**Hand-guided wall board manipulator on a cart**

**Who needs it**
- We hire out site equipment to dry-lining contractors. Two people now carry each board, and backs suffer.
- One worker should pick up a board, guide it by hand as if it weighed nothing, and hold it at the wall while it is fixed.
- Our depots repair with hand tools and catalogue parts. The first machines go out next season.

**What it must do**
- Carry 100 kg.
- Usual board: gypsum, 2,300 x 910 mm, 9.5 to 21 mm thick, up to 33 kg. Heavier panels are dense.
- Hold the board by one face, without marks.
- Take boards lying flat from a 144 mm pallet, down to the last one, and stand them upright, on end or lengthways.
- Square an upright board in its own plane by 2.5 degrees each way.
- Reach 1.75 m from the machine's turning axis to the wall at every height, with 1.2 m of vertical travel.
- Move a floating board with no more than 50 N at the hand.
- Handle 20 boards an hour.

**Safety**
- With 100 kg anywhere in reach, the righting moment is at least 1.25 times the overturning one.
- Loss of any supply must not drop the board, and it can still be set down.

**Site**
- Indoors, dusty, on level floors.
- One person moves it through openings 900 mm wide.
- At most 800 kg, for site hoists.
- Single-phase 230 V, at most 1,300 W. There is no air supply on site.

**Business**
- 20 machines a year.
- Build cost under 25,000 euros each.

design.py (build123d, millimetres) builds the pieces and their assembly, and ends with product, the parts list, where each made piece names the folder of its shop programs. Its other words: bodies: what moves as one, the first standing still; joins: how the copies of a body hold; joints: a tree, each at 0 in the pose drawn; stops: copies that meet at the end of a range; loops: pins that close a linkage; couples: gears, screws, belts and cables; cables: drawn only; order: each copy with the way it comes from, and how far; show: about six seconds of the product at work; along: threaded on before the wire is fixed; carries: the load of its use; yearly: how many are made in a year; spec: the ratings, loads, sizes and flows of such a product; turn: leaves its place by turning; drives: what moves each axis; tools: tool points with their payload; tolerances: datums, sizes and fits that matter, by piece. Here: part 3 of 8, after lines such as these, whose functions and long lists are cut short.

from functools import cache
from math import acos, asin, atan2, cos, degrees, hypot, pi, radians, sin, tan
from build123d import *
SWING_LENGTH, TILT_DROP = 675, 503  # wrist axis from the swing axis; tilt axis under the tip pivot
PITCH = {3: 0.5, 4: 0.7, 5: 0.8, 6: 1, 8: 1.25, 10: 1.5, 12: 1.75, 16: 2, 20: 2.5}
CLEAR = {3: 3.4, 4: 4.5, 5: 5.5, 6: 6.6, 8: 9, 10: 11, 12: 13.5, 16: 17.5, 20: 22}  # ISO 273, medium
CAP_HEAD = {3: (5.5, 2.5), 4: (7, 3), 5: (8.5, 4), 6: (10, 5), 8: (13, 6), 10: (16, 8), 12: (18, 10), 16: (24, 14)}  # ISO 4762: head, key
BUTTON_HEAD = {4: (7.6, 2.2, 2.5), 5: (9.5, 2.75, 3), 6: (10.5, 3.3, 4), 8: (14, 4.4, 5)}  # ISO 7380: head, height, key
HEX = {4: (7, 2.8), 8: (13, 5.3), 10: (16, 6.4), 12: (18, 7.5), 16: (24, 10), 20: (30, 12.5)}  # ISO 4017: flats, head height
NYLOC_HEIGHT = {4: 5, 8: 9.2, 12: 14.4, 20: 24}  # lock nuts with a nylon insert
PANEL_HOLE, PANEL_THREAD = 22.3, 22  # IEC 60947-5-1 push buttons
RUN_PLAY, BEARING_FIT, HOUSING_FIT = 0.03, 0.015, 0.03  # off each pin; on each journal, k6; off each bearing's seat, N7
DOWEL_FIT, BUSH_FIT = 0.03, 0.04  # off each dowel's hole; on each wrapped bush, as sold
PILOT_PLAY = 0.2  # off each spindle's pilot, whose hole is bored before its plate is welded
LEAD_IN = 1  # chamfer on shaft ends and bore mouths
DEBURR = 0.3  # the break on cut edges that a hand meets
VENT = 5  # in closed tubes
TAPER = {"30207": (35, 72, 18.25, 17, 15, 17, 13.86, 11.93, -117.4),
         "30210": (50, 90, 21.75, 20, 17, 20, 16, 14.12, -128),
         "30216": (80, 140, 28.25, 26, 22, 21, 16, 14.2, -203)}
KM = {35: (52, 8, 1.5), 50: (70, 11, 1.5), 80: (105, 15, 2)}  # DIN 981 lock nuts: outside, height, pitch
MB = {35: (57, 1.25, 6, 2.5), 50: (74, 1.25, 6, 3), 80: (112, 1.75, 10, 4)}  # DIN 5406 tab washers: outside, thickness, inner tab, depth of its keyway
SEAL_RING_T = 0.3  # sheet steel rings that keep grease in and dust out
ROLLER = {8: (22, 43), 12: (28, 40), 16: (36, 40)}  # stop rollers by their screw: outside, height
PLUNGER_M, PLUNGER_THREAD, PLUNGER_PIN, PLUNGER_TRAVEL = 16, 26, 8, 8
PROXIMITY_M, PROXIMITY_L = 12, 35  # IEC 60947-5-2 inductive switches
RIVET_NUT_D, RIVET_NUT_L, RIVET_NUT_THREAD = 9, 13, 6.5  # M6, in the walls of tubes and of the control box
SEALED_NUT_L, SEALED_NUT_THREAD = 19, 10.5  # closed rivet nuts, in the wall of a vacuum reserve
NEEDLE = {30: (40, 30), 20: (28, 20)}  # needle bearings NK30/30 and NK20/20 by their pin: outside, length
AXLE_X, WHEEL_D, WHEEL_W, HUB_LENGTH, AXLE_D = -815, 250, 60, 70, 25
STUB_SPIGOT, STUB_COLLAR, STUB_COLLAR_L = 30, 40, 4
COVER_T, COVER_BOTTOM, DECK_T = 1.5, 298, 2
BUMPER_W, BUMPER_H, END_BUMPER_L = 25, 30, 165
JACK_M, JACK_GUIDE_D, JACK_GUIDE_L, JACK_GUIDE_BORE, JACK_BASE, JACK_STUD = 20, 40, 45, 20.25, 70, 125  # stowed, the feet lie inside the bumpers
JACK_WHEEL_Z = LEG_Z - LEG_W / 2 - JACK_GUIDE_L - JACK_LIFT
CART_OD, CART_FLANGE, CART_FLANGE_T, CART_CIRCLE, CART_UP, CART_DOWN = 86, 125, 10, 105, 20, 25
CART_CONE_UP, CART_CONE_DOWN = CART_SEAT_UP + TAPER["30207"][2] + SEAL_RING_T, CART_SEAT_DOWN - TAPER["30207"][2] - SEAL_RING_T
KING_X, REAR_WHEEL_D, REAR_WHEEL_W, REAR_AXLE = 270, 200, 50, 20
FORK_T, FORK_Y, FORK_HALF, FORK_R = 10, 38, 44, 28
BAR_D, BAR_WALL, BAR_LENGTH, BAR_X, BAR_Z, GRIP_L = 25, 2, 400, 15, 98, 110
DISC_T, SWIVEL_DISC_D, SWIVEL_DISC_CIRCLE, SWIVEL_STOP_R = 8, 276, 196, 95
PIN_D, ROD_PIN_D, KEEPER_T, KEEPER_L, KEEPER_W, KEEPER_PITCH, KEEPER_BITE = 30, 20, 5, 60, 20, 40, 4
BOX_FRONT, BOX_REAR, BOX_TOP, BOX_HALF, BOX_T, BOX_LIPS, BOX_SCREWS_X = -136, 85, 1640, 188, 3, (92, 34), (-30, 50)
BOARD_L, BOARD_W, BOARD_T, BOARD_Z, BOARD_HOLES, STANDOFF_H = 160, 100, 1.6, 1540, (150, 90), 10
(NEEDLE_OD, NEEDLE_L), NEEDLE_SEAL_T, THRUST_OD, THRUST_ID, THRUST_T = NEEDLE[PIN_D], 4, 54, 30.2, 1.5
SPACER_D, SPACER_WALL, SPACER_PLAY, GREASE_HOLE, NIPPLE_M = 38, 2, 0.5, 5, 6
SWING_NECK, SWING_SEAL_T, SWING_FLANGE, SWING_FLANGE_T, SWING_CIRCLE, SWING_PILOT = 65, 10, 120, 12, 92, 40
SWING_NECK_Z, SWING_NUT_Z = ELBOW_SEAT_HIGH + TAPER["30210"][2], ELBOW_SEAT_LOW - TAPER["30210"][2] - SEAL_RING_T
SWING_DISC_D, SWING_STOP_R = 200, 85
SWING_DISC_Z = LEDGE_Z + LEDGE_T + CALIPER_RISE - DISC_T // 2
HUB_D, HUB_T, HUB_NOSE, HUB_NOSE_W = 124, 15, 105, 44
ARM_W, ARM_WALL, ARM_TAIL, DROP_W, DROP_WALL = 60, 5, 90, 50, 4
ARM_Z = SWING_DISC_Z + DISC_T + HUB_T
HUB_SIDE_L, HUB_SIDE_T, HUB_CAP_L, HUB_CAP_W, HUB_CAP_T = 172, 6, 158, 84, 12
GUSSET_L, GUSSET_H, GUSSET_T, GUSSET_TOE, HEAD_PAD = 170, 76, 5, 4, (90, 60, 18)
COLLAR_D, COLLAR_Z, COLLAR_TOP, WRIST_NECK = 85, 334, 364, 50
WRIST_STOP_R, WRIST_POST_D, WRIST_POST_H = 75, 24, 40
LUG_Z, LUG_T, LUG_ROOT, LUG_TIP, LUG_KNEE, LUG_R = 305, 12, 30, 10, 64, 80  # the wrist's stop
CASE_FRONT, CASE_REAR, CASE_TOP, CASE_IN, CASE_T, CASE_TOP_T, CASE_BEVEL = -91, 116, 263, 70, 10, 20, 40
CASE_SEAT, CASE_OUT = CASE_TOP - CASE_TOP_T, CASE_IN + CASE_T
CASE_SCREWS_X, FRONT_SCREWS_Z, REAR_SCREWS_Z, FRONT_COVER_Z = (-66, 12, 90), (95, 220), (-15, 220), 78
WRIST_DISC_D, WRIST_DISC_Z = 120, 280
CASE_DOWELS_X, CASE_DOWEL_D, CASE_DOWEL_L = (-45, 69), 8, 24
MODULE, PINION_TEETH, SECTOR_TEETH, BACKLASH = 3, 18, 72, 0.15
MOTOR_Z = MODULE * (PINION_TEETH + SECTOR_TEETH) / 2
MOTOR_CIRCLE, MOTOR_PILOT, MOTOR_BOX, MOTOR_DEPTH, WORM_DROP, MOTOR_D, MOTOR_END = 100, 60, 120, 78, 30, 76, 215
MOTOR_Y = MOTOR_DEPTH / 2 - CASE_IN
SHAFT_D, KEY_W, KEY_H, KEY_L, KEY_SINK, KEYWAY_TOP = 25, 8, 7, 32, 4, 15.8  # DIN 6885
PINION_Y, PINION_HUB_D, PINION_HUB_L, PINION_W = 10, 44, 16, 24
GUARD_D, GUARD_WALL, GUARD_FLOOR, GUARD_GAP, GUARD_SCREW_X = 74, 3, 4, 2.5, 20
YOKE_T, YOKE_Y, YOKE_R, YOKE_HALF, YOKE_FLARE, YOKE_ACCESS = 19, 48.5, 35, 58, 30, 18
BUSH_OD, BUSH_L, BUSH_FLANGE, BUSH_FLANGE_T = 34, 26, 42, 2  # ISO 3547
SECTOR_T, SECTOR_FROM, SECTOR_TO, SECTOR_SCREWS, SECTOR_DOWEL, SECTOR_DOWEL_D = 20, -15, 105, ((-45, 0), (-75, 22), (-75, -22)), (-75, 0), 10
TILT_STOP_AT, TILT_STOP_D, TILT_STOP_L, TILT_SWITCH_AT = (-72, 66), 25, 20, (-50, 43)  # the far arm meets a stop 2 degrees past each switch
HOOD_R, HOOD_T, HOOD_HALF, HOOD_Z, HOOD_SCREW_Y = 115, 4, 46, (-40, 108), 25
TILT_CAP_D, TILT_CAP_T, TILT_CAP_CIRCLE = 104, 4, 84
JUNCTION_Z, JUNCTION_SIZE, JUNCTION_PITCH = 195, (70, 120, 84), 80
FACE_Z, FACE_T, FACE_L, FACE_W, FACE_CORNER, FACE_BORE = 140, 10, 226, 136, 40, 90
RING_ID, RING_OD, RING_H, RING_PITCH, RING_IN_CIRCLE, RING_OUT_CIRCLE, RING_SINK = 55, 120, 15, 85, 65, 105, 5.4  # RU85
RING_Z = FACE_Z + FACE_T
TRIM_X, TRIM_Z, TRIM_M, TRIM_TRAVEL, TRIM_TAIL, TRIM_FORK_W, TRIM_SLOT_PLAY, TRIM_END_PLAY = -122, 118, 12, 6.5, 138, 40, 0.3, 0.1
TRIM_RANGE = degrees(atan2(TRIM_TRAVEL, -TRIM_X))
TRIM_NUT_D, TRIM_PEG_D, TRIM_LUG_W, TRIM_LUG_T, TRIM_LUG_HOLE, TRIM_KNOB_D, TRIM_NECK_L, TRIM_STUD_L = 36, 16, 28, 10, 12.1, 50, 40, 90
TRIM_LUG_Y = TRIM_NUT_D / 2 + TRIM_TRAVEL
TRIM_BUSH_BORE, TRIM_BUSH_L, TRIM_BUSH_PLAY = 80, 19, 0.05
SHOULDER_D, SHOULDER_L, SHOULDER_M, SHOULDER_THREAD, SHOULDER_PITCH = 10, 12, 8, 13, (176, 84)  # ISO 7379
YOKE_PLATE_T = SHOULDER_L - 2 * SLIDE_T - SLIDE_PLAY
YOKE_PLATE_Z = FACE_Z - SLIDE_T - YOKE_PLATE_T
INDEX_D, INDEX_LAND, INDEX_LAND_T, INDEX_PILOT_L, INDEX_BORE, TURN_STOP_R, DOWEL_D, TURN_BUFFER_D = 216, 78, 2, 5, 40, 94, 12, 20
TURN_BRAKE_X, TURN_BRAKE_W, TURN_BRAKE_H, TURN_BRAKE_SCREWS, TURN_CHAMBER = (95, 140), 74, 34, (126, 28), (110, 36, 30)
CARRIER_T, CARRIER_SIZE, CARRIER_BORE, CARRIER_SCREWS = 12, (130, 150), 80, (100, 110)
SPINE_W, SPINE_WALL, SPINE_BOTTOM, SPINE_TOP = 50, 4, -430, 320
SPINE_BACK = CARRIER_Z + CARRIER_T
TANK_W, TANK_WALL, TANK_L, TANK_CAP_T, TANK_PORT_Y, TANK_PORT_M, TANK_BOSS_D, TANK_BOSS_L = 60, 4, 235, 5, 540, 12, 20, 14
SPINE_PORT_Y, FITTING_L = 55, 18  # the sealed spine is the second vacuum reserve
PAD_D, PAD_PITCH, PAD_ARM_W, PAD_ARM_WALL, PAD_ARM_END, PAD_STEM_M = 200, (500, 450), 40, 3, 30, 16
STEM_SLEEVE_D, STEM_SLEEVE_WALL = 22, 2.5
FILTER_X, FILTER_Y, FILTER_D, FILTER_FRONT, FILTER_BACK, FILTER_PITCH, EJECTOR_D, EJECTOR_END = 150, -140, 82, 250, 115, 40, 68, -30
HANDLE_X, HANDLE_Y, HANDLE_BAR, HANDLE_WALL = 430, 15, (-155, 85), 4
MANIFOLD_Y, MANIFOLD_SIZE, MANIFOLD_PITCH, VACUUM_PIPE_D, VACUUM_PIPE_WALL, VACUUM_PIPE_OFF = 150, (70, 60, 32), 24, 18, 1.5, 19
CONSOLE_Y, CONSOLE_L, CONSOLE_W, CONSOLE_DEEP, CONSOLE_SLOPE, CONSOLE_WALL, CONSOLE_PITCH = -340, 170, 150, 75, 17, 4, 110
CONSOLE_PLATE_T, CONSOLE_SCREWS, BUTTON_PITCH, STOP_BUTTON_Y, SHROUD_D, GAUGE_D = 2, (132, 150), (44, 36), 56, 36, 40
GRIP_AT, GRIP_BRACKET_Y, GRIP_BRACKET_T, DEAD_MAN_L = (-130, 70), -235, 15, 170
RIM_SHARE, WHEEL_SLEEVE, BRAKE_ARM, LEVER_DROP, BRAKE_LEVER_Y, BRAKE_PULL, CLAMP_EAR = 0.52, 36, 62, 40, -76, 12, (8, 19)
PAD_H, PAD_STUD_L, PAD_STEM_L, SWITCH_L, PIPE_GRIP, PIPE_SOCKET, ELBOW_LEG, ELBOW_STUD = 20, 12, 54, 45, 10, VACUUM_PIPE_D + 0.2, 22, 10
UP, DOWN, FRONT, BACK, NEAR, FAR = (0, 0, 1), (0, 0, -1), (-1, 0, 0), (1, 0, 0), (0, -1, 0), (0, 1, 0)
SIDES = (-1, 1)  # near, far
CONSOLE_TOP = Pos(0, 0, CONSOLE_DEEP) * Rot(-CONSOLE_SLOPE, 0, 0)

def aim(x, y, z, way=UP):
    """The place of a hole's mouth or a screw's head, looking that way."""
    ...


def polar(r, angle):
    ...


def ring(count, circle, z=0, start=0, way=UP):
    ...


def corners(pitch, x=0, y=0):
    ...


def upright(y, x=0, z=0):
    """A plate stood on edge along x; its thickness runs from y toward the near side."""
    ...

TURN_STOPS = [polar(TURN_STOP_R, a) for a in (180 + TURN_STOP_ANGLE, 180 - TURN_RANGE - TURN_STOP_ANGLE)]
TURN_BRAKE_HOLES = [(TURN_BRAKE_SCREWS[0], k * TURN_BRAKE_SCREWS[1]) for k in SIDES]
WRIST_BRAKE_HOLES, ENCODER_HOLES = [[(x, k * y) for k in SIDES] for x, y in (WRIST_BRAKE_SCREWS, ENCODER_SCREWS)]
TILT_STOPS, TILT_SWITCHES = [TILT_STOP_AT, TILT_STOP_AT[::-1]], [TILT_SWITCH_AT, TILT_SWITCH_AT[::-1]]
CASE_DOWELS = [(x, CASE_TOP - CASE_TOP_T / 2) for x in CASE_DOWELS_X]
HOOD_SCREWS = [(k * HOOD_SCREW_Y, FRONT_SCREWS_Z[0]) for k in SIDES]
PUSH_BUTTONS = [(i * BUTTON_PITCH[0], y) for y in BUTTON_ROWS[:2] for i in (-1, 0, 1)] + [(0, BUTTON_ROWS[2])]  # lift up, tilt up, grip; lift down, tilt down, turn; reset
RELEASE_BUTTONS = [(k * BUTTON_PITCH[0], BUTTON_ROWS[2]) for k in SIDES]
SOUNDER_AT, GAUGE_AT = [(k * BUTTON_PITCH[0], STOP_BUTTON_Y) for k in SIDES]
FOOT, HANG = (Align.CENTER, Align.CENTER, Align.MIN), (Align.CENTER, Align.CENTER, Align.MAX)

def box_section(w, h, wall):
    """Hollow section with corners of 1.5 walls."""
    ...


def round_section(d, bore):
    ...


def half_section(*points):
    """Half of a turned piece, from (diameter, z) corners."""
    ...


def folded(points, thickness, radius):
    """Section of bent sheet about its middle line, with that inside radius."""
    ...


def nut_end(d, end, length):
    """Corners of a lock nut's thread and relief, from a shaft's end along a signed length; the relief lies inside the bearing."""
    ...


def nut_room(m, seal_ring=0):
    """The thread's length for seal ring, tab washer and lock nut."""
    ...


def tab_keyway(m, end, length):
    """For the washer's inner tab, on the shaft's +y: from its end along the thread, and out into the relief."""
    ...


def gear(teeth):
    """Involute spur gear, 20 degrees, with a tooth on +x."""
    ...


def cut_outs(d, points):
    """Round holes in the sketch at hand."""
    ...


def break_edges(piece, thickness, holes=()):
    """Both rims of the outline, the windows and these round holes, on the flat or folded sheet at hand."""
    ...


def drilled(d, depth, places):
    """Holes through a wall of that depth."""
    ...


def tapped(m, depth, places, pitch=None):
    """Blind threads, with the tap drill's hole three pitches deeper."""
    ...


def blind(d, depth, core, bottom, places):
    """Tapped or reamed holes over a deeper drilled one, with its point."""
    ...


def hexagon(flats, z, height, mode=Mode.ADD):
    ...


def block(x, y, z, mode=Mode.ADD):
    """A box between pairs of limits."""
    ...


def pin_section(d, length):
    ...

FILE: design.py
@cache
def make_swing_spindle():
    journal, length, pilot, c = TAPER["30210"][0], nut_room(50, SEAL_RING_T), SWING_PILOT - PILOT_PLAY, LEAD_IN
    end, under, top = SWING_NUT_Z + SEAL_RING_T - length, SWING_DISC_Z - SWING_FLANGE_T, SWING_DISC_Z + 2 * DISC_T
    with BuildPart() as spindle:
        revolve(half_section((0, end), *nut_end(journal, end, length), (journal + BEARING_FIT, SWING_NECK_Z), (SWING_NECK - 2 * c, SWING_NECK_Z), (SWING_NECK, SWING_NECK_Z + c), (SWING_NECK, under),
                             (SWING_FLANGE, under), (SWING_FLANGE, SWING_DISC_Z), (pilot, SWING_DISC_Z), (pilot, top - c), (pilot - 2 * c, top), (0, top)), Axis.Z)
        tab_keyway(journal, end, length)
        drilled(CLEAR[10], SWING_FLANGE_T, ring(6, SWING_CIRCLE, SWING_DISC_Z, 30))
    return spindle.part


@cache
def make_swing_disc():
    with BuildPart() as disc:
        with BuildSketch():
            Circle(SWING_DISC_D / 2)
            cut_outs(SWING_PILOT + 0.4, [(0, 0)])
            cut_outs(CLEAR[10], [polar(SWING_CIRCLE / 2, 30 + 60 * k) for k in range(6)])
            cut_outs(CLEAR[12], [(-SWING_STOP_R, 0)])
        extrude(amount=DISC_T)
    return disc.part


@cache
def make_swing_hub():
    with BuildPart() as hub:
        with BuildSketch():
            Circle(HUB_D / 2)
            RectangleRounded(HUB_NOSE, HUB_NOSE_W, 10, align=(Align.MAX, Align.CENTER))
            cut_outs(12, [(-SWING_STOP_R, 0)])
            cut_outs(SWING_PILOT, [(0, 0)])
            cut_outs(10, [polar(SWING_CIRCLE / 2, 30 + 60 * k) for k in range(6)])
        extrude(amount=HUB_T)
    return hub.part


@cache
def make_swing_beam():
    """The conduit runs inside it."""
    with BuildPart() as beam:
        extrude(box_section(ARM_W, ARM_W, ARM_WALL), amount=ARM_TAIL + SWING_LENGTH + DROP_W / 2)
    return beam.part


@cache
def make_hub_doubler():
    with BuildPart() as doubler:
        with BuildSketch():
            RectangleRounded(HUB_SIDE_L, ARM_W, 3)
        extrude(amount=HUB_SIDE_T)
    return doubler.part


@cache
def make_hub_cap():
    with BuildPart() as cap:
        with BuildSketch():
            RectangleRounded(HUB_CAP_L, HUB_CAP_W, 6)
        extrude(amount=HUB_CAP_T)
    return cap.part


@cache
def make_drop_tube():
    with BuildPart() as tube:
        extrude(box_section(DROP_W, DROP_W, DROP_WALL), amount=ARM_Z + TILT_DROP - COLLAR_TOP)
        drilled(VENT, DROP_WALL, [aim(0, DROP_W / 2, DROP_W / 2, FAR)])
    return tube.part


@cache
def make_arm_gusset():
    with BuildPart() as gusset:
        with BuildSketch():
            Polygon((0, 0), (0, -GUSSET_H), (DROP_W, -GUSSET_H), (GUSSET_L, -GUSSET_TOE), (GUSSET_L, 0), align=None)
        extrude(amount=GUSSET_T)
    return gusset.part


@cache
def make_wrist_spindle():
    journal, length, c = TAPER["30207"][0], nut_room(35, SEAL_RING_T), LEAD_IN
    end, shoulder = CASE_SEAT + CART_CONE_DOWN + SEAL_RING_T - length, CASE_SEAT + CART_CONE_UP
    with BuildPart() as spindle:
        revolve(half_section((0, end), *nut_end(journal, end, length), (journal + BEARING_FIT, shoulder), (WRIST_NECK, shoulder), (WRIST_NECK, COLLAR_Z), (COLLAR_D - 4 * c, COLLAR_Z),
                             (COLLAR_D, COLLAR_Z + 2 * c), (COLLAR_D, COLLAR_TOP - 2 * c), (COLLAR_D - 4 * c, COLLAR_TOP), (0, COLLAR_TOP)), Axis.Z)
        tab_keyway(journal, end, length)
    return spindle.part


@cache
def make_wrist_disc():
    with BuildPart() as disc:
        extrude(round_section(WRIST_DISC_D, WRIST_NECK + 0.2), amount=DISC_T)
    return disc.part


@cache
def make_wrist_striker():
    """A lug on the spindle's neck; its tip meets the stop screw's head both ways."""
    with BuildPart() as lug:
        with BuildSketch() as outline:
            side = [(WRIST_NECK / 4, LUG_ROOT / 2), (WRIST_NECK / 2, LUG_ROOT / 2), (LUG_KNEE, LUG_TIP / 2), (LUG_R, LUG_TIP / 2)]
            Polygon(*[(x, -y) for x, y in side], *reversed(side), align=None)
            Circle(WRIST_NECK / 2, mode=Mode.SUBTRACT)
            fillet(outline.vertices().group_by(Axis.X)[0], 1)
        extrude(amount=LUG_T)
    return lug.part


# ================================================================ gripper housing and tilt
def housing_top_blank(edge_stock=0):
    with BuildSketch() as blank:
        with Locations(((CASE_FRONT + CASE_REAR) / 2, 0)):
            Rectangle(CASE_REAR - CASE_FRONT, 2 * (CASE_IN + edge_stock))
        cut_outs(CART_OD, [(0, 0)])
        cut_outs(CLEAR[8], [polar(CART_CIRCLE / 2, 45 + 90 * k) for k in range(4)])
        cut_outs(10, [(-WRIST_STOP_R, 0)])
        cut_outs(8, WRIST_BRAKE_HOLES)
        cut_outs(4, ENCODER_HOLES)
    return blank.sketch


@cache
def make_housing_top():
    """Its milled edges and four dowels keep the side plates' bores in line."""
    with BuildPart() as top:
        extrude(housing_top_blank(), amount=CASE_TOP_T, dir=UP)
        tapped(8, 17, [aim(x, k * CASE_IN, CASE_TOP_T / 2, (0, k, 0)) for x in CASE_SCREWS_X for k in SIDES])
        blind(CASE_DOWEL_D - DOWEL_FIT, CASE_DOWEL_L - CASE_T + 2, CASE_DOWEL_D - 0.25, CASE_DOWEL_L - CASE_T + 2.5, [aim(x, k * CASE_IN, CASE_TOP_T / 2, (0, k, 0)) for x in CASE_DOWELS_X for k in SIDES])
    return top.part


def housing_side_blank():
    with BuildSketch() as blank:
        Polygon((CASE_FRONT, CASE_TOP), (CASE_FRONT, 0), (0, CASE_FRONT), (CASE_REAR - CASE_BEVEL, CASE_FRONT), (CASE_REAR, CASE_FRONT + CASE_BEVEL), (CASE_REAR, CASE_TOP), align=None)
        Circle(-CASE_FRONT)
        fillet(blank.vertices().filter_by(lambda v: v.X > CASE_REAR - 1 and v.Y < 0), 3)
        cut_outs(PIN_D, [(0, 0)])
        cut_outs(6, [polar(TILT_CAP_CIRCLE / 2, 45 + 90 * k) for k in range(4)])
        cut_outs(CLEAR[8], [(x, CASE_TOP - CASE_TOP_T / 2) for x in CASE_SCREWS_X])
        cut_outs(CASE_DOWEL_D, CASE_DOWELS)
    return blank.sketch


HOUSING_EDGE_HOLES = [aim(CASE_FRONT, z, CASE_T / 2, FRONT) for z in FRONT_SCREWS_Z] + [aim(CASE_REAR, z, CASE_T / 2, BACK) for z in REAR_SCREWS_Z]


@cache
def make_housing_motor_side():
    with BuildPart() as side:
        extrude(housing_side_blank(), amount=CASE_T, dir=UP)
        break_edges(side, CASE_T)
        drilled(MOTOR_PILOT, CASE_T, [aim(0, MOTOR_Z, CASE_T)])
        drilled(CLEAR[8], CASE_T, [Pos(0, MOTOR_Z, 0) * place for place in ring(6, MOTOR_CIRCLE, CASE_T, 90)])
        tapped(5, 12, HOUSING_EDGE_HOLES)
    return side.part


@cache
def make_housing_far_side():
    with BuildPart() as side:
        extrude(housing_side_blank(), amount=CASE_T, dir=UP)
        break_edges(side, CASE_T)
        drilled(4, CASE_T, [aim(k * GUARD_SCREW_X, MOTOR_Z, CASE_T) for k in SIDES])
        drilled(CLEAR[10], CASE_T, [aim(x, z, CASE_T) for x, z in TILT_STOPS])
        drilled(PROXIMITY_M, CASE_T, [aim(x, z, CASE_T) for x, z in TILT_SWITCHES])
        tapped(5, 12, HOUSING_EDGE_HOLES)
    return side.part


@cache
def make_pinion_guard():
    """A cup on the far side plate, over the pinion; only the sector's rim passes its window."""
    with BuildPart() as guard:
        Cylinder(GUARD_D / 2, CASE_IN - PINION_Y, align=FOOT)
        with Locations((0, 0, GUARD_FLOOR)):
            Cylinder(GUARD_D / 2 - GUARD_WALL, CASE_IN, align=FOOT, mode=Mode.SUBTRACT)
        with Locations((0, -MOTOR_Z, CASE_IN - YOKE_Y - GUARD_GAP)):
            Cylinder(MODULE * (SECTOR_TEETH / 2 + 1) + GUARD_GAP, SECTOR_T + 2 * GUARD_GAP, align=FOOT, mode=Mode.SUBTRACT)
        drilled(CLEAR[4], GUARD_FLOOR, [aim(k * GUARD_SCREW_X, 0, GUARD_FLOOR) for k in SIDES])
    return guard.part


@cache
def make_sector_guard():
    """A hood on the front cover, over the teeth that leave the housing as the board is laid flat."""
    face, (low, high) = CASE_FRONT - DECK_T, HOOD_Z
    with BuildPart() as hood:
        with BuildSketch():
            Circle(HOOD_R + HOOD_T)
            with Locations((face, low)):
                Rectangle(HOOD_R, high - low, align=(Align.MAX, Align.MIN), mode=Mode.INTERSECT)
                Rectangle(HOOD_T, high - low, align=(Align.MAX, Align.MIN))
            Circle(HOOD_R, mode=Mode.SUBTRACT)
        extrude(amount=2 * HOOD_HALF)
        drilled(CLEAR[4], HOOD_T, [aim(face, z, HOOD_HALF + y, BACK) for y, z in HOOD_SCREWS])
    return hood.part


@cache
def make_tilt_stop():
    with BuildPart() as stop:
        extrude(round_section(TILT_STOP_D, 10), amount=TILT_STOP_L)
    return stop.part


@cache
def make_housing_front_cover():
    with BuildPart() as cover:
        with BuildSketch():
            with Locations((0, (FRONT_COVER_Z + CASE_TOP) / 2)):
                RectangleRounded(2 * CASE_OUT, CASE_TOP - FRONT_COVER_Z, 2)
            cut_outs(CLEAR[5], [(k * (CASE_IN + CASE_T / 2), z) for z in FRONT_SCREWS_Z for k in SIDES])
            cut_outs(CLEAR[4], HOOD_SCREWS)
        extrude(amount=DECK_T)
    return cover.part


@cache
def make_housing_rear_cover():
    rear, knee = CASE_REAR + DECK_T / 2, CASE_FRONT + CASE_BEVEL - 1
    with BuildPart() as cover:
        extrude(upright(0) * folded([(rear, CASE_TOP), (rear, knee), (rear - CASE_BEVEL, knee - CASE_BEVEL)], DECK_T, DECK_T), amount=CASE_OUT, both=True)
        break_edges(cover, DECK_T)
        drilled(CLEAR[5], DECK_T, [aim(CASE_REAR, k * (CASE_IN + CASE_T / 2), z, FRONT) for z in REAR_SCREWS_Z for k in SIDES])
        drilled(CLEAR[5], DECK_T, [aim(CASE_REAR, k * JUNCTION_PITCH / 2, JUNCTION_Z, FRONT) for k in SIDES])
        drilled(MOTOR_D + 2, DECK_T, [aim(CASE_REAR, MOTOR_Y, MOTOR_Z - WORM_DROP, FRONT)])
    return cover.part


@cache
def make_tilt_pin():
    with BuildPart() as pin:
        revolve(pin_section(PIN_D, 2 * CASE_OUT), Axis.Z)
        tapped(8, 16, [aim(0, 0, 0, DOWN), aim(0, 0, 2 * CASE_OUT)])
    return pin.part


@cache
def make_tilt_cap():
    with BuildPart() as cap:
        with BuildSketch():
            Circle(TILT_CAP_D / 2)
            cut_outs(CLEAR[8], [(0, 0)])
            cut_outs(CLEAR[6], [polar(TILT_CAP_CIRCLE / 2, 45 + 90 * k) for k in range(4)])
        extrude(amount=TILT_CAP_T)
    return cap.part


@cache
def make_tilt_pinion():
    with BuildPart() as pinion:
        Cylinder(PINION_HUB_D / 2, PINION_HUB_L, align=FOOT)
        extrude(Pos(0, 0, PINION_HUB_L) * gear(PINION_TEETH), amount=PINION_W, dir=UP)
        drilled(SHAFT_D, PINION_HUB_L + PINION_W, [aim(0, 0, 0, DOWN)])
        block((0, KEYWAY_TOP), (-KEY_W / 2, KEY_W / 2), (0, PINION_HUB_L + PINION_W), Mode.SUBTRACT)
        drilled(6, PINION_HUB_D / 2, [aim(0, PINION_HUB_D / 2, PINION_HUB_L / 2, FAR)])
    return pinion.part


def sector_blank():
    tip = MODULE * (SECTOR_TEETH / 2 + 1)
    (x, y), edge = SECTOR_SCREWS[1], 16
    with BuildSketch() as blank:
        with BuildLine():
            rim = CenterArc((0, 0), tip, SECTOR_FROM + 180 / SECTOR_TEETH, SECTOR_TO - SECTOR_FROM - 360 / SECTOR_TEETH)
            Polyline(rim @ 1, polar(YOKE_HALF, SECTOR_TO - 180 / SECTOR_TEETH), (x - edge, y + edge), (x - edge, -y - edge), (0, -y - edge), polar(YOKE_HALF, SECTOR_FROM + 180 / SECTOR_TEETH), rim @ 0)
        make_face()
        cut_outs(BUSH_OD, [(0, 0)])
        cut_outs(CLEAR[10], SECTOR_SCREWS)
        cut_outs(SECTOR_DOWEL_D - DOWEL_FIT, [SECTOR_DOWEL])
    return blank.sketch


@cache
def make_tilt_sector():
    with BuildPart() as sector:
        extrude(sector_blank(), amount=SECTOR_T, dir=UP)
        extrude(gear(SECTOR_TEETH), amount=SECTOR_T, dir=UP, mode=Mode.INTERSECT)
    return sector.part


def yoke_arm_blank():
    """Both arms are welded to the yoke's plate, and then bored in line."""
    with BuildSketch() as blank:
        Polygon((0, -YOKE_R), (0, YOKE_R), (YOKE_FLARE - FACE_Z, YOKE_HALF), (-YOKE_PLATE_Z, YOKE_HALF), (-YOKE_PLATE_Z, -YOKE_HALF), (YOKE_FLARE - FACE_Z, -YOKE_HALF), align=None)
        Circle(YOKE_R)
        cut_outs(BUSH_OD, [(0, 0)])
    return blank.sketch


@cache
def make_yoke_arm():
    with BuildPart() as arm:
        extrude(yoke_arm_blank(), amount=YOKE_T, dir=UP)
        drilled(YOKE_ACCESS, YOKE_T, [aim(x, y, YOKE_T) for x, y in SECTOR_SCREWS])  # the sector's screws and their key pass here
    return arm.part


@cache
def make_sector_arm():
    with BuildPart() as arm:
        extrude(yoke_arm_blank(), amount=YOKE_T, dir=UP)
        drilled(10, YOKE_T, [aim(x, y, YOKE_T) for x, y in SECTOR_SCREWS])
        drilled(SECTOR_DOWEL_D - DOWEL_FIT, YOKE_T, [aim(*SECTOR_DOWEL, YOKE_T)])
    return arm.part

@cache
def make_yoke_plate():
    """The face plate turns on its bush, and hangs on shoulder screws in its four arcs."""
    swing = 2 * TURN_CHAMBER[0] * sin(radians(TRIM_RANGE))
    with BuildPart() as plate:
        with BuildSketch():
            RectangleRounded(FACE_L, FACE_W, FACE_CORNER)
            RectangleRounded(TRIM_TAIL, 2 * (TRIM_LUG_Y + TRIM_LUG_T), 2, align=(Align.MAX, Align.CENTER))  # carries the trim screw's lugs
            with Locations((TURN_CHAMBER[0], 0)):
                RectangleRounded(TURN_CHAMBER[1] + 2, round(TURN_CHAMBER[1] + 2 + swing), 12, mode=Mode.SUBTRACT)
            with Locations((TRIM_X, 0)):
                SlotCenterToCenter(2 * TRIM_TRAVEL + 1, TRIM_PEG_D + TRIM_SLOT_PLAY, rotation=90, mode=Mode.SUBTRACT)
            for x, y in corners(SHOULDER_PITCH):
                with BuildLine(mode=Mode.PRIVATE) as arc:
                    CenterArc((0, 0), hypot(x, y), degrees(atan2(y, x)) - TRIM_RANGE, 2 * TRIM_RANGE)
                SlotArc(arc.edge(), CLEAR[SHOULDER_D], mode=Mode.SUBTRACT)
            cut_outs(FACE_BORE - BUSH_FIT, [(0, 0)])
        extrude(amount=YOKE_PLATE_T)
    return plate.part


@cache
def make_trim_lug():
    """About the trim screw; its foot lies at +y."""
    with BuildPart() as lug:
        with BuildSketch():
            Rectangle(TRIM_LUG_W, YOKE_PLATE_Z - TRIM_Z, align=(Align.CENTER, Align.MIN))
            Circle(TRIM_LUG_W / 2)
            split(bisect_by=Plane.XZ.offset(TRIM_Z - YOKE_PLATE_Z))
            cut_outs(TRIM_LUG_HOLE, [(0, 0)])
        extrude(amount=TRIM_LUG_T)
    return lug.part


@cache
def make_trim_nut():
    """About the trim screw; its shoulder slides on the yoke's plate, and its peg leads the face plate."""
    shoulder, top, c = YOKE_PLATE_Z - TRIM_END_PLAY - TRIM_Z, RING_Z - LEAD_IN - TRIM_Z, LEAD_IN
    with BuildPart() as nut:
        revolve(half_section((0, -shoulder), (TRIM_NUT_D - 2 * c, -shoulder), (TRIM_NUT_D, c - shoulder), (TRIM_NUT_D, shoulder), (TRIM_PEG_D, shoulder),
                             (TRIM_PEG_D, top - c), (TRIM_PEG_D - 2 * c, top), (0, top)), Axis.Z)
        drilled(TRIM_M, TRIM_NUT_D, [aim(0, TRIM_NUT_D / 2, 0, FAR)])
    return nut.part


@cache
def make_face_plate():
    with BuildPart() as plate:
        with BuildSketch():
            RectangleRounded(FACE_L, FACE_W, FACE_CORNER)
            RectangleRounded(TURN_BRAKE_X[1], TURN_BRAKE_W + 6, 6, align=(Align.MIN, Align.CENTER))  # carries the turn's brake
            RectangleRounded(TRIM_TAIL, TRIM_FORK_W, 6, align=(Align.MAX, Align.CENTER))
            with Locations((TURN_BRAKE_X[1], 0)):
                SlotCenterToCenter(2 * (TURN_BRAKE_X[1] - TURN_CHAMBER[0]), TURN_CHAMBER[1] + 2, mode=Mode.SUBTRACT)
            with Locations((-TRIM_TAIL, 0)):
                SlotCenterToCenter(2 * (TRIM_TAIL + TRIM_X + 1), TRIM_PEG_D + TRIM_SLOT_PLAY, mode=Mode.SUBTRACT)  # a fork round the trim nut's peg
            cut_outs(FACE_BORE + TRIM_BUSH_PLAY, [(0, 0)])
            cut_outs(5, [polar(RING_OUT_CIRCLE / 2, 22.5 + 45 * k) for k in range(8)])
            cut_outs(SHOULDER_M, corners(SHOULDER_PITCH))
            cut_outs(CLEAR[8], TURN_BRAKE_HOLES)
            cut_outs(DOWEL_D - DOWEL_FIT, [(-TURN_STOP_R, 0)])
        extrude(amount=FACE_T)
    return plate.part


@cache
def make_index_disc():
    pilot, land, end = RING_ID - RUN_PLAY, -INDEX_LAND_T, -INDEX_LAND_T - INDEX_PILOT_L
    with BuildPart() as disc:
        revolve(half_section((INDEX_BORE, end), (pilot - 2 * LEAD_IN, end), (pilot, end + LEAD_IN), (pilot, land), (INDEX_LAND, land), (INDEX_LAND, 0),
                             (INDEX_D - 2 * DEBURR, 0), (INDEX_D, DEBURR), (INDEX_D, DISC_T - LEAD_IN), (INDEX_D - 2 * LEAD_IN, DISC_T), (INDEX_BORE, DISC_T)), Axis.Z)
        drilled(CLEAR[5], DISC_T + INDEX_LAND_T, ring(8, RING_IN_CIRCLE, DISC_T))
        drilled(DOWEL_D - DOWEL_FIT, DISC_T, [aim(x, y, DISC_T) for x, y in TURN_STOPS])
        drilled(8, DISC_T, [aim(x, y, DISC_T) for x, y in corners(CARRIER_SCREWS)])
    return disc.part


# ================================================================ pad frame
@cache
def make_carrier_plate():
    with BuildPart() as plate:
        with BuildSketch():
            RectangleRounded(*CARRIER_SIZE, 15)
            cut_outs(CARRIER_BORE, [(0, 0)])
            cut_outs(CLEAR[8], corners(CARRIER_SCREWS))
        extrude(amount=CARRIER_T)
    return plate.part


@cache
def make_frame_spine():
    """z is the gripper's y; the back looks to +y."""
    with BuildPart() as spine:
        extrude(Pos(0, 0, SPINE_BOTTOM) * box_section(SPINE_W, SPINE_W, SPINE_WALL), amount=SPINE_TOP - SPINE_BOTTOM)
        drilled(RIVET_NUT_D, SPINE_WALL, [aim(0, SPINE_W / 2, CONSOLE_Y + k * CONSOLE_PITCH / 2, FAR) for k in SIDES])
        drilled(RIVET_NUT_D, SPINE_WALL, [aim(k * MANIFOLD_PITCH / 2, SPINE_W / 2, MANIFOLD_Y, FAR) for k in SIDES])
        drilled(TANK_BOSS_D, SPINE_WALL, [aim(-SPINE_W / 2, 0, SPINE_PORT_Y, FRONT)])
    return spine.part


@cache
def make_spine_cap():
    with BuildPart() as cap:
        with BuildSketch():
            RectangleRounded(SPINE_W, SPINE_W, 1.5 * SPINE_WALL)
        extrude(amount=TANK_CAP_T)
    return cap.part


@cache
def make_reserve_tank():
    with BuildPart() as tank:
        extrude(box_section(TANK_W, TANK_W, TANK_WALL), amount=TANK_L)
        drilled(TANK_BOSS_D, TANK_WALL, [aim(0, TANK_W / 2, TANK_PORT_Y - SPINE_TOP - TANK_CAP_T, FAR)])
    return tank.part


@cache
def make_tank_boss():
    with BuildPart() as boss:
        extrude(round_section(TANK_BOSS_D, TANK_PORT_M), amount=TANK_BOSS_L)
    return boss.part


@cache
def make_tank_cap():
    with BuildPart() as cap:
        with BuildSketch():
            RectangleRounded(TANK_W, TANK_W, 1.5 * TANK_WALL)
        extrude(amount=TANK_CAP_T)
    return cap.part


@cache
def make_vacuum_pipe():
    with BuildPart() as pipe:
        extrude(round_section(VACUUM_PIPE_D, VACUUM_PIPE_D - 2 * VACUUM_PIPE_WALL), amount=TANK_PORT_Y - ELBOW_LEG - MANIFOLD_Y - MANIFOLD_SIZE[1] / 2 + 2 * PIPE_GRIP)
    return pipe.part


@cache
def make_pad_arm():
    """z runs from the spine's middle."""
    with BuildPart() as arm:
        extrude(Pos(0, 0, SPINE_W / 2) * box_section(PAD_ARM_W, PAD_ARM_W, PAD_ARM_WALL), amount=PAD_PITCH[0] / 2 + PAD_ARM_END - SPINE_W / 2)
        drilled(STEM_SLEEVE_D, PAD_ARM_W, [aim(PAD_ARM_W / 2, 0, PAD_PITCH[0] / 2, BACK)])
        drilled(CLEAR[6], PAD_ARM_WALL, [aim(0, PAD_ARM_W / 2, FILTER_X + k * FILTER_PITCH / 2, FAR) for k in SIDES])  # for the filter, the pump, or hose ties
        drilled(CLEAR[10], PAD_ARM_WALL, [aim(0, -PAD_ARM_W / 2, FILTER_X + k * FILTER_PITCH / 2, NEAR) for k in SIDES])  # the screws' heads pass here
    return arm.part


@cache
def make_stem_sleeve():
    """The stem's nut clamps through it."""
    with BuildPart() as sleeve:
        extrude(round_section(STEM_SLEEVE_D, STEM_SLEEVE_D - 2 * STEM_SLEEVE_WALL), amount=PAD_ARM_W / 2, both=True)
    return sleeve.part


@cache
def make_handle_arm():
    """z runs from the spine's middle."""
    with BuildPart() as arm:
        extrude(Pos(0, 0, SPINE_W / 2) * box_section(PAD_ARM_W, PAD_ARM_W, PAD_ARM_WALL), amount=HANDLE_X + PAD_ARM_END - SPINE_W / 2)
        drilled(BAR_D, PAD_ARM_W, [aim(0, PAD_ARM_W / 2, HANDLE_X, FAR)])
    return arm.part


@cache
def make_handle_bar():
    with BuildPart() as bar:
        extrude(round_section(BAR_D, BAR_D - 2 * HANDLE_WALL), amount=HANDLE_BAR[1] - HANDLE_BAR[0])
    return bar.part


@cache
def make_grip_bracket():
    x, z = GRIP_AT
    with BuildPart() as bracket:
        with BuildSketch():
            Polygon((-SPINE_W / 2 + 4, SPINE_BACK), (x - 16, z + 12), (x + 16, z - 12), (SPINE_W / 2 - 4, SPINE_BACK - 30), (SPINE_W / 2 - 4, SPINE_BACK), align=None)
            with Locations(GRIP_AT):
                Circle(20)
            cut_outs(CLEAR[10], [GRIP_AT])
        extrude(amount=GRIP_BRACKET_T)
    return bracket.part


@cache
def make_button_box():
    """Its floor lies on the spine; the open face slopes toward the worker's eyes."""
    high = 2 * CONSOLE_DEEP
    with BuildPart() as box:
        with BuildSketch():
            RectangleRounded(CONSOLE_W, CONSOLE_L, 8)
        extrude(amount=high)
        with BuildSketch(Plane.XY.offset(CONSOLE_WALL)):
            RectangleRounded(CONSOLE_W - 2 * CONSOLE_WALL, CONSOLE_L - 2 * CONSOLE_WALL, 4)
            with GridLocations(CONSOLE_W - 16, CONSOLE_L - 24, 2, 2):
                Rectangle(16, 24, mode=Mode.SUBTRACT)  # corner posts
        extrude(amount=high, mode=Mode.SUBTRACT)
        split(bisect_by=Plane(CONSOLE_TOP), keep=Keep.BOTTOM)
        drilled(5, 9, [CONSOLE_TOP * aim(x, y, 0) for x, y in corners(CONSOLE_SCREWS)])  # for M4 heat-set inserts
        drilled(CLEAR[6], CONSOLE_WALL, [aim(0, k * CONSOLE_PITCH / 2, CONSOLE_WALL) for k in SIDES])
        drilled(12, CONSOLE_WALL, [aim(k * CONSOLE_W / 2, 0, 25, (k, 0, 0)) for k in SIDES])  # cable ways
    return box.part


@cache
def make_button_plate():
    with BuildPart() as plate:
        with BuildSketch():
            RectangleRounded(CONSOLE_W, round(CONSOLE_L / cos(radians(CONSOLE_SLOPE))), 8)
            cut_outs(CLEAR[4], corners(CONSOLE_SCREWS))
            cut_outs(PANEL_HOLE, PUSH_BUTTONS + RELEASE_BUTTONS + [SOUNDER_AT, (0, STOP_BUTTON_Y), GAUGE_AT])
        extrude(amount=CONSOLE_PLATE_T)
    return plate.part


# ================================================================ standard fasteners
def shank(m, length):
    return (0, -length), (m - PITCH[m], -length), (m, PITCH[m] / 2 - length), (m, 0)


@cache
def make_cap_screw(m, length):
    head, key = CAP_HEAD[m]
    with BuildPart() as screw:
        revolve(half_section(*shank(m, length), (head, 0), (head, 0.9 * m), (head - 0.2 * m, m), (0, m)), Axis.Z)
        hexagon(key, 0.45 * m, m, Mode.SUBTRACT)
    return screw.part


@cache
def make_button_screw(m, length):
    head, height, key = BUTTON_HEAD[m]
    with BuildPart() as screw:
        with BuildSketch(Plane.XZ):
            with BuildLine():
                rim = Polyline((0.2 * head, height), (0, height), *[(d / 2, z) for d, z in shank(m, length)], (head / 2, 0), (head / 2, 0.15 * height))
                RadiusArc(rim @ 0, rim @ 1, 0.55 * head)
            make_face()
        revolve(axis=Axis.Z)
        hexagon(key, 0.35 * height, height, Mode.SUBTRACT)
    return screw.part


@cache
def make_hex_bolt(m, length):
    with BuildPart() as bolt:
        revolve(half_section(*shank(m, length), (0, 0)), Axis.Z)
        hexagon(HEX[m][0], 0, HEX[m][1])
    return bolt.part


@cache
def make_set_screw(m, length):
    with BuildPart() as screw:
        revolve(half_section(*shank(m, length), (0, 0)), Axis.Z)
        hexagon(m / 2, -m / 2, m, Mode.SUBTRACT)
    return screw.part


@cache
def make_nyloc_nut(m):
    with BuildPart() as nut:
        hexagon(HEX[m][0], 0, 0.75 * NYLOC_HEIGHT[m])
        Cylinder(0.47 * HEX[m][0], NYLOC_HEIGHT[m], align=FOOT)
        Hole(m / 2)
    return nut.part


@cache
def make_thin_nut(m):
    with BuildPart() as nut:
        hexagon(HEX[m][0], 0, m / 2)
        Hole(m / 2)
    return nut.part


@cache
def make_ring(bore, outside, height):
    """Washers, bushes, sleeves and ring nuts."""
    with BuildPart() as piece:
        extrude(round_section(outside, bore), amount=height)
    return piece.part


def make_stop_roller(m):
    return make_ring(m + 0.4, *ROLLER[m])


@cache
def make_insert():
    with BuildPart() as insert:
        extrude(round_section(5, 4), amount=-8)
    return insert.part


@cache
def make_rivet_nut():
    neck = RIVET_NUT_THREAD - RIVET_NUT_L  # its small sunk head and the collar that folds behind the wall are left off
    with BuildPart() as nut:
        revolve(half_section((7.2, 0), (RIVET_NUT_D, 0), (RIVET_NUT_D, -RIVET_NUT_L), (6, -RIVET_NUT_L), (6, neck), (7.2, neck)), Axis.Z)
    return nut.part


@cache
def make_sealed_rivet_nut():
    neck, floor = RIVET_NUT_THREAD - RIVET_NUT_L, RIVET_NUT_THREAD - RIVET_NUT_L - SEALED_NUT_THREAD  # head, seal and collar are left off
    with BuildPart() as nut:
        revolve(half_section((7.2, 0), (RIVET_NUT_D, 0), (RIVET_NUT_D, -SEALED_NUT_L), (0, -SEALED_NUT_L), (0, floor), (6, floor), (6, neck), (7.2, neck)), Axis.Z)
    return nut.part


@cache
def make_shoulder_screw():
    head, height, key = 16, 7, 5
    with BuildPart() as screw:
        revolve(half_section(*shank(SHOULDER_M, SHOULDER_L + SHOULDER_THREAD)[:3], (SHOULDER_M, -SHOULDER_L), (SHOULDER_D, -SHOULDER_L), (SHOULDER_D, 0),
                             (head, 0), (head, height - 0.8), (head - 1.6, height), (0, height)), Axis.Z)
        hexagon(key, height - 4, height, Mode.SUBTRACT)
    return screw.part


@cache
def make_trim_screw():
    with BuildPart() as screw:
        revolve(half_section(*shank(TRIM_M, TRIM_STUD_L), (20, 0), (20, TRIM_NECK_L), (0, TRIM_NECK_L)), Axis.Z)
        with BuildSketch(Plane.XY.offset(TRIM_NECK_L)):
            Circle(TRIM_KNOB_D / 2)
            with PolarLocations(TRIM_KNOB_D / 2 + 3, 7):
                Circle(7.5, mode=Mode.SUBTRACT)
        extrude(amount=18)  # star knob
    return screw.part


@cache
def make_dowel(d, length):
    c = d / 10
    with BuildPart() as dowel:
        revolve(half_section((0, 0), (d - 2 * c, 0), (d, c), (d, length - c), (d - 2 * c, length), (0, length)), Axis.Z)
    return dowel.part


@cache
def make_parallel_key():
    with BuildPart() as key:
        with BuildSketch():
            SlotOverall(KEY_L, KEY_W)
        extrude(amount=KEY_H)
    return key.part


@cache
def make_standoff():
    with BuildPart() as standoff:
        revolve(half_section(*shank(3, BOX_T), (0, 0)), Axis.Z)
        hexagon(5.5, 0, STANDOFF_H)
        drilled(3, 7, [aim(0, 0, STANDOFF_H)])
    return standoff.part


@cache
def make_lock_nut(m):
    outside, height, _ = KM[m]
    with BuildPart() as nut:
        revolve(half_section((m, 0), (0.85 * outside, 0), (outside, 0.25 * height), (outside, height), (m, height)), Axis.Z)
        with PolarLocations(outside / 2, 4):
            Box(0.07 * outside, 0.09 * outside, height, align=FOOT, mode=Mode.SUBTRACT)
    return nut.part


@cache
def make_tab_washer(m):
    """Its inner tab lies at +y; the outer tab at +x is bent into a slot of the nut."""
    (outside, t, tab, keyway), (nut, height, _) = MB[m], KM[m]
    face, slot_floor, tooth = 0.85 * nut, 0.465 * nut + 0.1, 0.08 * nut
    with BuildPart() as washer:
        with BuildSketch():
            Circle(face / 2)
            with PolarLocations(0, 12, 360 / 13, 360 * 12 / 13):
                Rectangle(outside / 2, tooth, align=(Align.MIN, Align.CENTER))
            Rectangle(slot_floor + t, tooth, align=(Align.MIN, Align.CENTER))
            Circle(m / 2 + 0.05, mode=Mode.SUBTRACT)
            with Locations((0, m / 2 - keyway + 0.2)):
                Rectangle(tab, keyway + 1, align=(Align.CENTER, Align.MIN))
        extrude(amount=t)
        block((slot_floor, slot_floor + t), (-tooth / 2, tooth / 2), (0, 0.7 * height))
    return washer.part


@cache
def make_grease_nipple():
    with BuildPart() as nipple:
        revolve(half_section(*shank(NIPPLE_M, 5.5), (5, 0), (4.5, 6), (6.5, 8), (4, 10.5), (0, 10.5)), Axis.Z)
        hexagon(7, 0, 3)
    return nipple.part


@cache
def make_flanged_bush():
    """The flange stands on z = 0."""
    body, end = BUSH_OD + BUSH_FIT, BUSH_FLANGE_T - BUSH_L
    with BuildPart() as bush:
        revolve(half_section((PIN_D, BUSH_FLANGE_T), (BUSH_FLANGE, BUSH_FLANGE_T), (BUSH_FLANGE, 0), (body, 0), (body, end + LEAD_IN), (body - LEAD_IN, end), (PIN_D, end)), Axis.Z)
    return bush.part


@cache
def make_plunger_body():
    with BuildPart() as body:
        Cylinder(PLUNGER_M / 2, PLUNGER_THREAD, align=HANG)
        chamfer(body.edges().group_by(Axis.Z)[0], 0.9)
        hexagon(19, 0, 8)
        Hole(PLUNGER_PIN / 2 + 0.03)
    return body.part


@cache
def make_plunger_pin():
    tip, neck, knob = -PLUNGER_THREAD - PLUNGER_TRAVEL, 8.3, 31
    with BuildPart() as pin:
        revolve(half_section((0, tip), (PLUNGER_PIN - 1.2, tip), (PLUNGER_PIN, tip + 0.6), (PLUNGER_PIN, neck), (19, neck), (19, neck + 8), (knob, neck + 18), (knob, neck + 29), (0, neck + 29)), Axis.Z)
        fillet(pin.edges().group_by(Axis.Z)[-1], 8)
    return pin.part


# ================================================================ bearings and seals
@cache
def make_taper_cup(code):
    _, outside, _, _, width, _, angle, _, apex = TAPER[code]
    slope = 2 * tan(radians(angle))
    with BuildPart() as cup:
        revolve(half_section((0.1 - apex * slope, 0), (outside - 3, 0), (outside, 1.5), (outside, width), (0.1 + (width - apex) * slope, width)), Axis.Z)
    return cup.part


@cache
def make_taper_cone(code):
    """With its rollers."""
    bore, _, total, width, _, rollers, angle, lean, apex = TAPER[code]
    taper, length = tan(radians(angle - lean)), 0.66 * width
    low, high = total - 0.87 * width, total - 0.19 * width
    middle = ((low + high) / 2 - apex) / cos(radians(lean))
    d_low, d_high = [2 * (z - apex) * tan(radians(2 * lean - angle)) + 0.4 for z in (low, high)]
    rib = middle * taper
    with BuildPart() as cone:
        revolve(half_section((bore, total - width), (d_low + rib / 2, total - width), (d_low + rib / 2, low), (d_low, low), (d_high, high), (d_high + rib, high), (d_high + rib, total),
                             (bore + 3, total), (bore, total - 1.5)), Axis.Z)
        with Locations(*[Rot(0, 0, 360 * k / rollers) * Pos(0, 0, apex) * Rot(0, lean, 0) * Pos(0, 0, middle) for k in range(rollers)]):
            Cone((middle - length / 2) * taper, (middle + length / 2) * taper, length)
    return cone.part


@cache
def make_seal_ring(code):
    """Clamped against the cone; its rim runs on the cup's face."""
    bore, outside, total, _, cup, *_ = TAPER[code]
    hole, rim, lip = bore + 0.1, outside - 2, cup + 0.05
    with BuildPart() as seal:
        revolve(half_section((hole, total), (rim - 2 * SEAL_RING_T, total), (rim - 2 * SEAL_RING_T, lip), (rim, lip), (rim, total + SEAL_RING_T), (hole, total + SEAL_RING_T)), Axis.Z)
    return seal.part


@cache
def make_shaft_seal(shaft, outside, width):
    with BuildPart() as seal:
        revolve(half_section((shaft + 3, 0), (outside, 0), (outside, width), (outside - 4, width), (outside - 4, 2), (shaft + 7, 2), (shaft + 7, width - 2), (shaft, width - 2), (shaft, width - 4)), Axis.Z)
    return seal.part


@cache
def make_needle_bearing(pin):
    """The needles are drawn as one band in the ring."""
    (outside, length), lip = NEEDLE[pin], pin + 1
    with BuildPart() as bearing:
        revolve(half_section((lip, 0), (outside - 1, 0), (outside, 0.5), (outside, length - 0.5), (outside - 1, length), (lip, length), (lip, length - 2), (pin, length - 2), (pin, 2), (lip, 2)), Axis.Z)
    return bearing.part


@cache
def make_needle_seal(pin):
    """A lip in a stiffened rim; the lip points outward, so that old grease passes it."""
    outside = NEEDLE[pin][0]
    with BuildPart() as seal:
        revolve(half_section((pin + 3, 0), (outside, 0), (outside, NEEDLE_SEAL_T), (outside - 3, NEEDLE_SEAL_T), (outside - 3, 1.5), (pin + 3.5, 1.5),
                             (pin + 1.5, NEEDLE_SEAL_T - 0.5), (pin - 0.6, NEEDLE_SEAL_T - 1)), Axis.Z)
    return seal.part


def roller_track(d):
    middle, half = RING_H / 2, 4.2
    return (d, 0), (d, middle - half), (d + 2 * half, middle), (d, middle + half), (d, RING_H)


@cache
def make_turntable_outer():
    with BuildPart() as outer:
        revolve(half_section(*roller_track(RING_PITCH + 0.5), (RING_OD, RING_H), (RING_OD, 0)), Axis.Z)
        with Locations(*ring(8, RING_OUT_CIRCLE, RING_H)):
            CounterBoreHole(CLEAR[5] / 2, 9.5 / 2, RING_SINK)
    return outer.part


@cache
def make_turntable_inner():
    with BuildPart() as inner:
        revolve(half_section(*roller_track(RING_PITCH), (RING_ID, RING_H), (RING_ID, 0)), Axis.Z)
        drilled(5, RING_H, ring(8, RING_IN_CIRCLE, RING_H))
    return inner.part


# ================================================================ running gear
@cache
def make_tyre(d, width):
    with BuildPart() as tyre:
        with BuildSketch(Plane.XZ) as section:
            with Locations((d * (1 + RIM_SHARE) / 4, 0)):
                Rectangle(d * (1 - RIM_SHARE) / 2, width)
            fillet(section.vertices().group_by(Axis.X)[-1], width / 3)
        revolve(axis=Axis.Z)
    return tyre.part


@cache
def make_wheel_centre(d, width):
    """Two pressed dishes, bolted back to back on a hub."""
    rim, bore, hub, web = d * RIM_SHARE, WHEEL_SLEEVE + 0.1, 56, 5
    side = [(bore, width / 2), (hub, width / 2), (hub, web), (rim - 16, web), (rim - 8, width / 2), (rim, width / 2)]
    with BuildPart() as centre:
        revolve(half_section(*side, *[(x, -z) for x, z in reversed(side)]), Axis.Z)
        with BuildSketch():
            with PolarLocations((hub + rim - 16) / 4, 5):
                RegularPolygon(6.5, 6, major_radius=False)
        extrude(amount=web + 9, both=True)
    return centre.part


@cache
def make_wheel_sleeve():
    """Inner rings and spacer of the wheel's two ball bearings."""
    end, side = HUB_LENGTH / 2, WHEEL_W / 2 + 0.3
    with BuildPart() as sleeve:
        revolve(half_section((AXLE_D, -end), (STUB_COLLAR, -end), (STUB_COLLAR, -side), (WHEEL_SLEEVE, -side), (WHEEL_SLEEVE, side), (STUB_COLLAR, side), (STUB_COLLAR, end), (AXLE_D, end)), Axis.Z)
    return sleeve.part


@cache
def make_brake_plate():
    """The rear wheel's bearing sleeve, with the drum brake's back plate and cam arm."""
    side, plate = REAR_WHEEL_W / 2 + 0.3, REAR_WHEEL_D * RIM_SHARE - 4
    with BuildPart() as brake:
        revolve(half_section((REAR_AXLE + 0.2, -FORK_Y), (STUB_COLLAR, -FORK_Y), (STUB_COLLAR, -side), (WHEEL_SLEEVE, -side), (WHEEL_SLEEVE, side), (plate, side), (plate, side + 5),
                             (STUB_COLLAR, side + 5), (STUB_COLLAR, FORK_Y), (REAR_AXLE + 0.2, FORK_Y)), Axis.Z)
        block((30, BRAKE_ARM + 8), (-8, 8), (side + 3, FORK_Y - 1))
    return brake.part


@cache
def make_jack():
    top = JACK_WHEEL_Z + JACK_STUD
    with BuildPart() as jack:
        with BuildSketch(Plane.XY.offset(JACK_WHEEL_Z)):
            Circle(JACK_BASE / 2)
            with PolarLocations(JACK_BASE / 2 + 3, 6):
                Circle(11, mode=Mode.SUBTRACT)
        extrude(amount=-18)  # star wheel
        revolve(half_section((0, 0), (JACK_BASE, 0), (JACK_BASE, 8), (36, 22), (24, 24), (24, JACK_WHEEL_Z), (JACK_M, JACK_WHEEL_Z), (JACK_M, top - 1), (JACK_M - 2, top), (0, top)), Axis.Z)
    return jack.part


@cache
def make_tube_plug(w, wall, bore=0):
    inside = w - 2 * wall
    with BuildPart() as plug:
        with BuildSketch():
            RectangleRounded(w, w, 1.5 * wall)
        extrude(amount=3)
        with BuildSketch():
            RectangleRounded(inside, inside, 0.5 * wall)
            Rectangle(inside - 3, inside - 3, mode=Mode.SUBTRACT)
        extrude(amount=-9)
        if bore:
            Hole(bore / 2)
    return plug.part


@cache
def make_round_plug(d, wall):
    inside = d - 2 * wall
    with BuildPart() as plug:
        revolve(half_section((0, 3), (d - 2, 3), (d, 2), (d, 0), (inside, 0), (inside, -9), (inside - 3, -9), (inside - 3, 0), (0, 0)), Axis.Z)
    return plug.part


@cache
def make_bumper(length):
    """Hollow D section; its back lies at x = 0."""
    with BuildPart() as bumper:
        with BuildSketch() as section:
            Rectangle(BUMPER_W, BUMPER_H, align=(Align.MIN, Align.CENTER))
            fillet(section.vertices().group_by(Axis.X)[-1], 12)
            cut_outs(12, [(BUMPER_W / 2, 0)])
        extrude(amount=length / 2, both=True)
    return bumper.part


@cache
def make_tiller_grip():
    """The bar's end lies at z = 0; the rubber is stretched over it."""
    bore = 0.97 * BAR_D
    with BuildPart() as grip:
        revolve(half_section((bore, -GRIP_L), (BAR_D + 12, -GRIP_L), (BAR_D + 12, 4 - GRIP_L), (BAR_D + 7, 7 - GRIP_L), (BAR_D + 9, -GRIP_L / 2), (BAR_D + 7, 4), (0, 4), (0, 0), (bore, 0)), Axis.Z)
    return grip.part


@cache
def make_brake_lever_clamp():
    """z runs out along the bar; the lever hangs at -y."""
    with BuildPart() as clamp:
        Cylinder(BAR_D / 2 + 3, 18)
        block((-11, 11), (-LEVER_DROP - 10, 0), (-9, 9))
        block((-6.2, 6.2), (-LEVER_DROP - 10, 12 - LEVER_DROP), (-9, 9), Mode.SUBTRACT)
        with Locations((0, -LEVER_DROP, 0)):
            Cylinder(3, 22, rotation=(0, 90, 0))
        block((-CLAMP_EAR[0], CLAMP_EAR[0]), (0, CLAMP_EAR[1] + 6), (-6, 6))
        Hole(BAR_D / 2)
        block((-0.75, 0.75), (0, CLAMP_EAR[1] + 6), (-9, 9), Mode.SUBTRACT)
        drilled(CLEAR[5], CLAMP_EAR[0], [aim(CLAMP_EAR[0], CLAMP_EAR[1], 0, BACK)])
        drilled(5, CLAMP_EAR[0], [aim(-CLAMP_EAR[0], CLAMP_EAR[1], 0, FRONT)])
    return clamp.part


@cache
def make_brake_lever():
    with BuildPart() as lever:
        with BuildSketch(Plane.YZ):
            with BuildLine():
                Spline(*[(-LEVER_DROP - drop, out) for drop, out in ((0, 0), (2, 30), (12, 70), (14, 120))])
            trace(line_width=7)
            with Locations((-LEVER_DROP, 0)):
                Circle(8)
                Circle(3.05, mode=Mode.SUBTRACT)
        extrude(amount=6, both=True)
    return lever.part
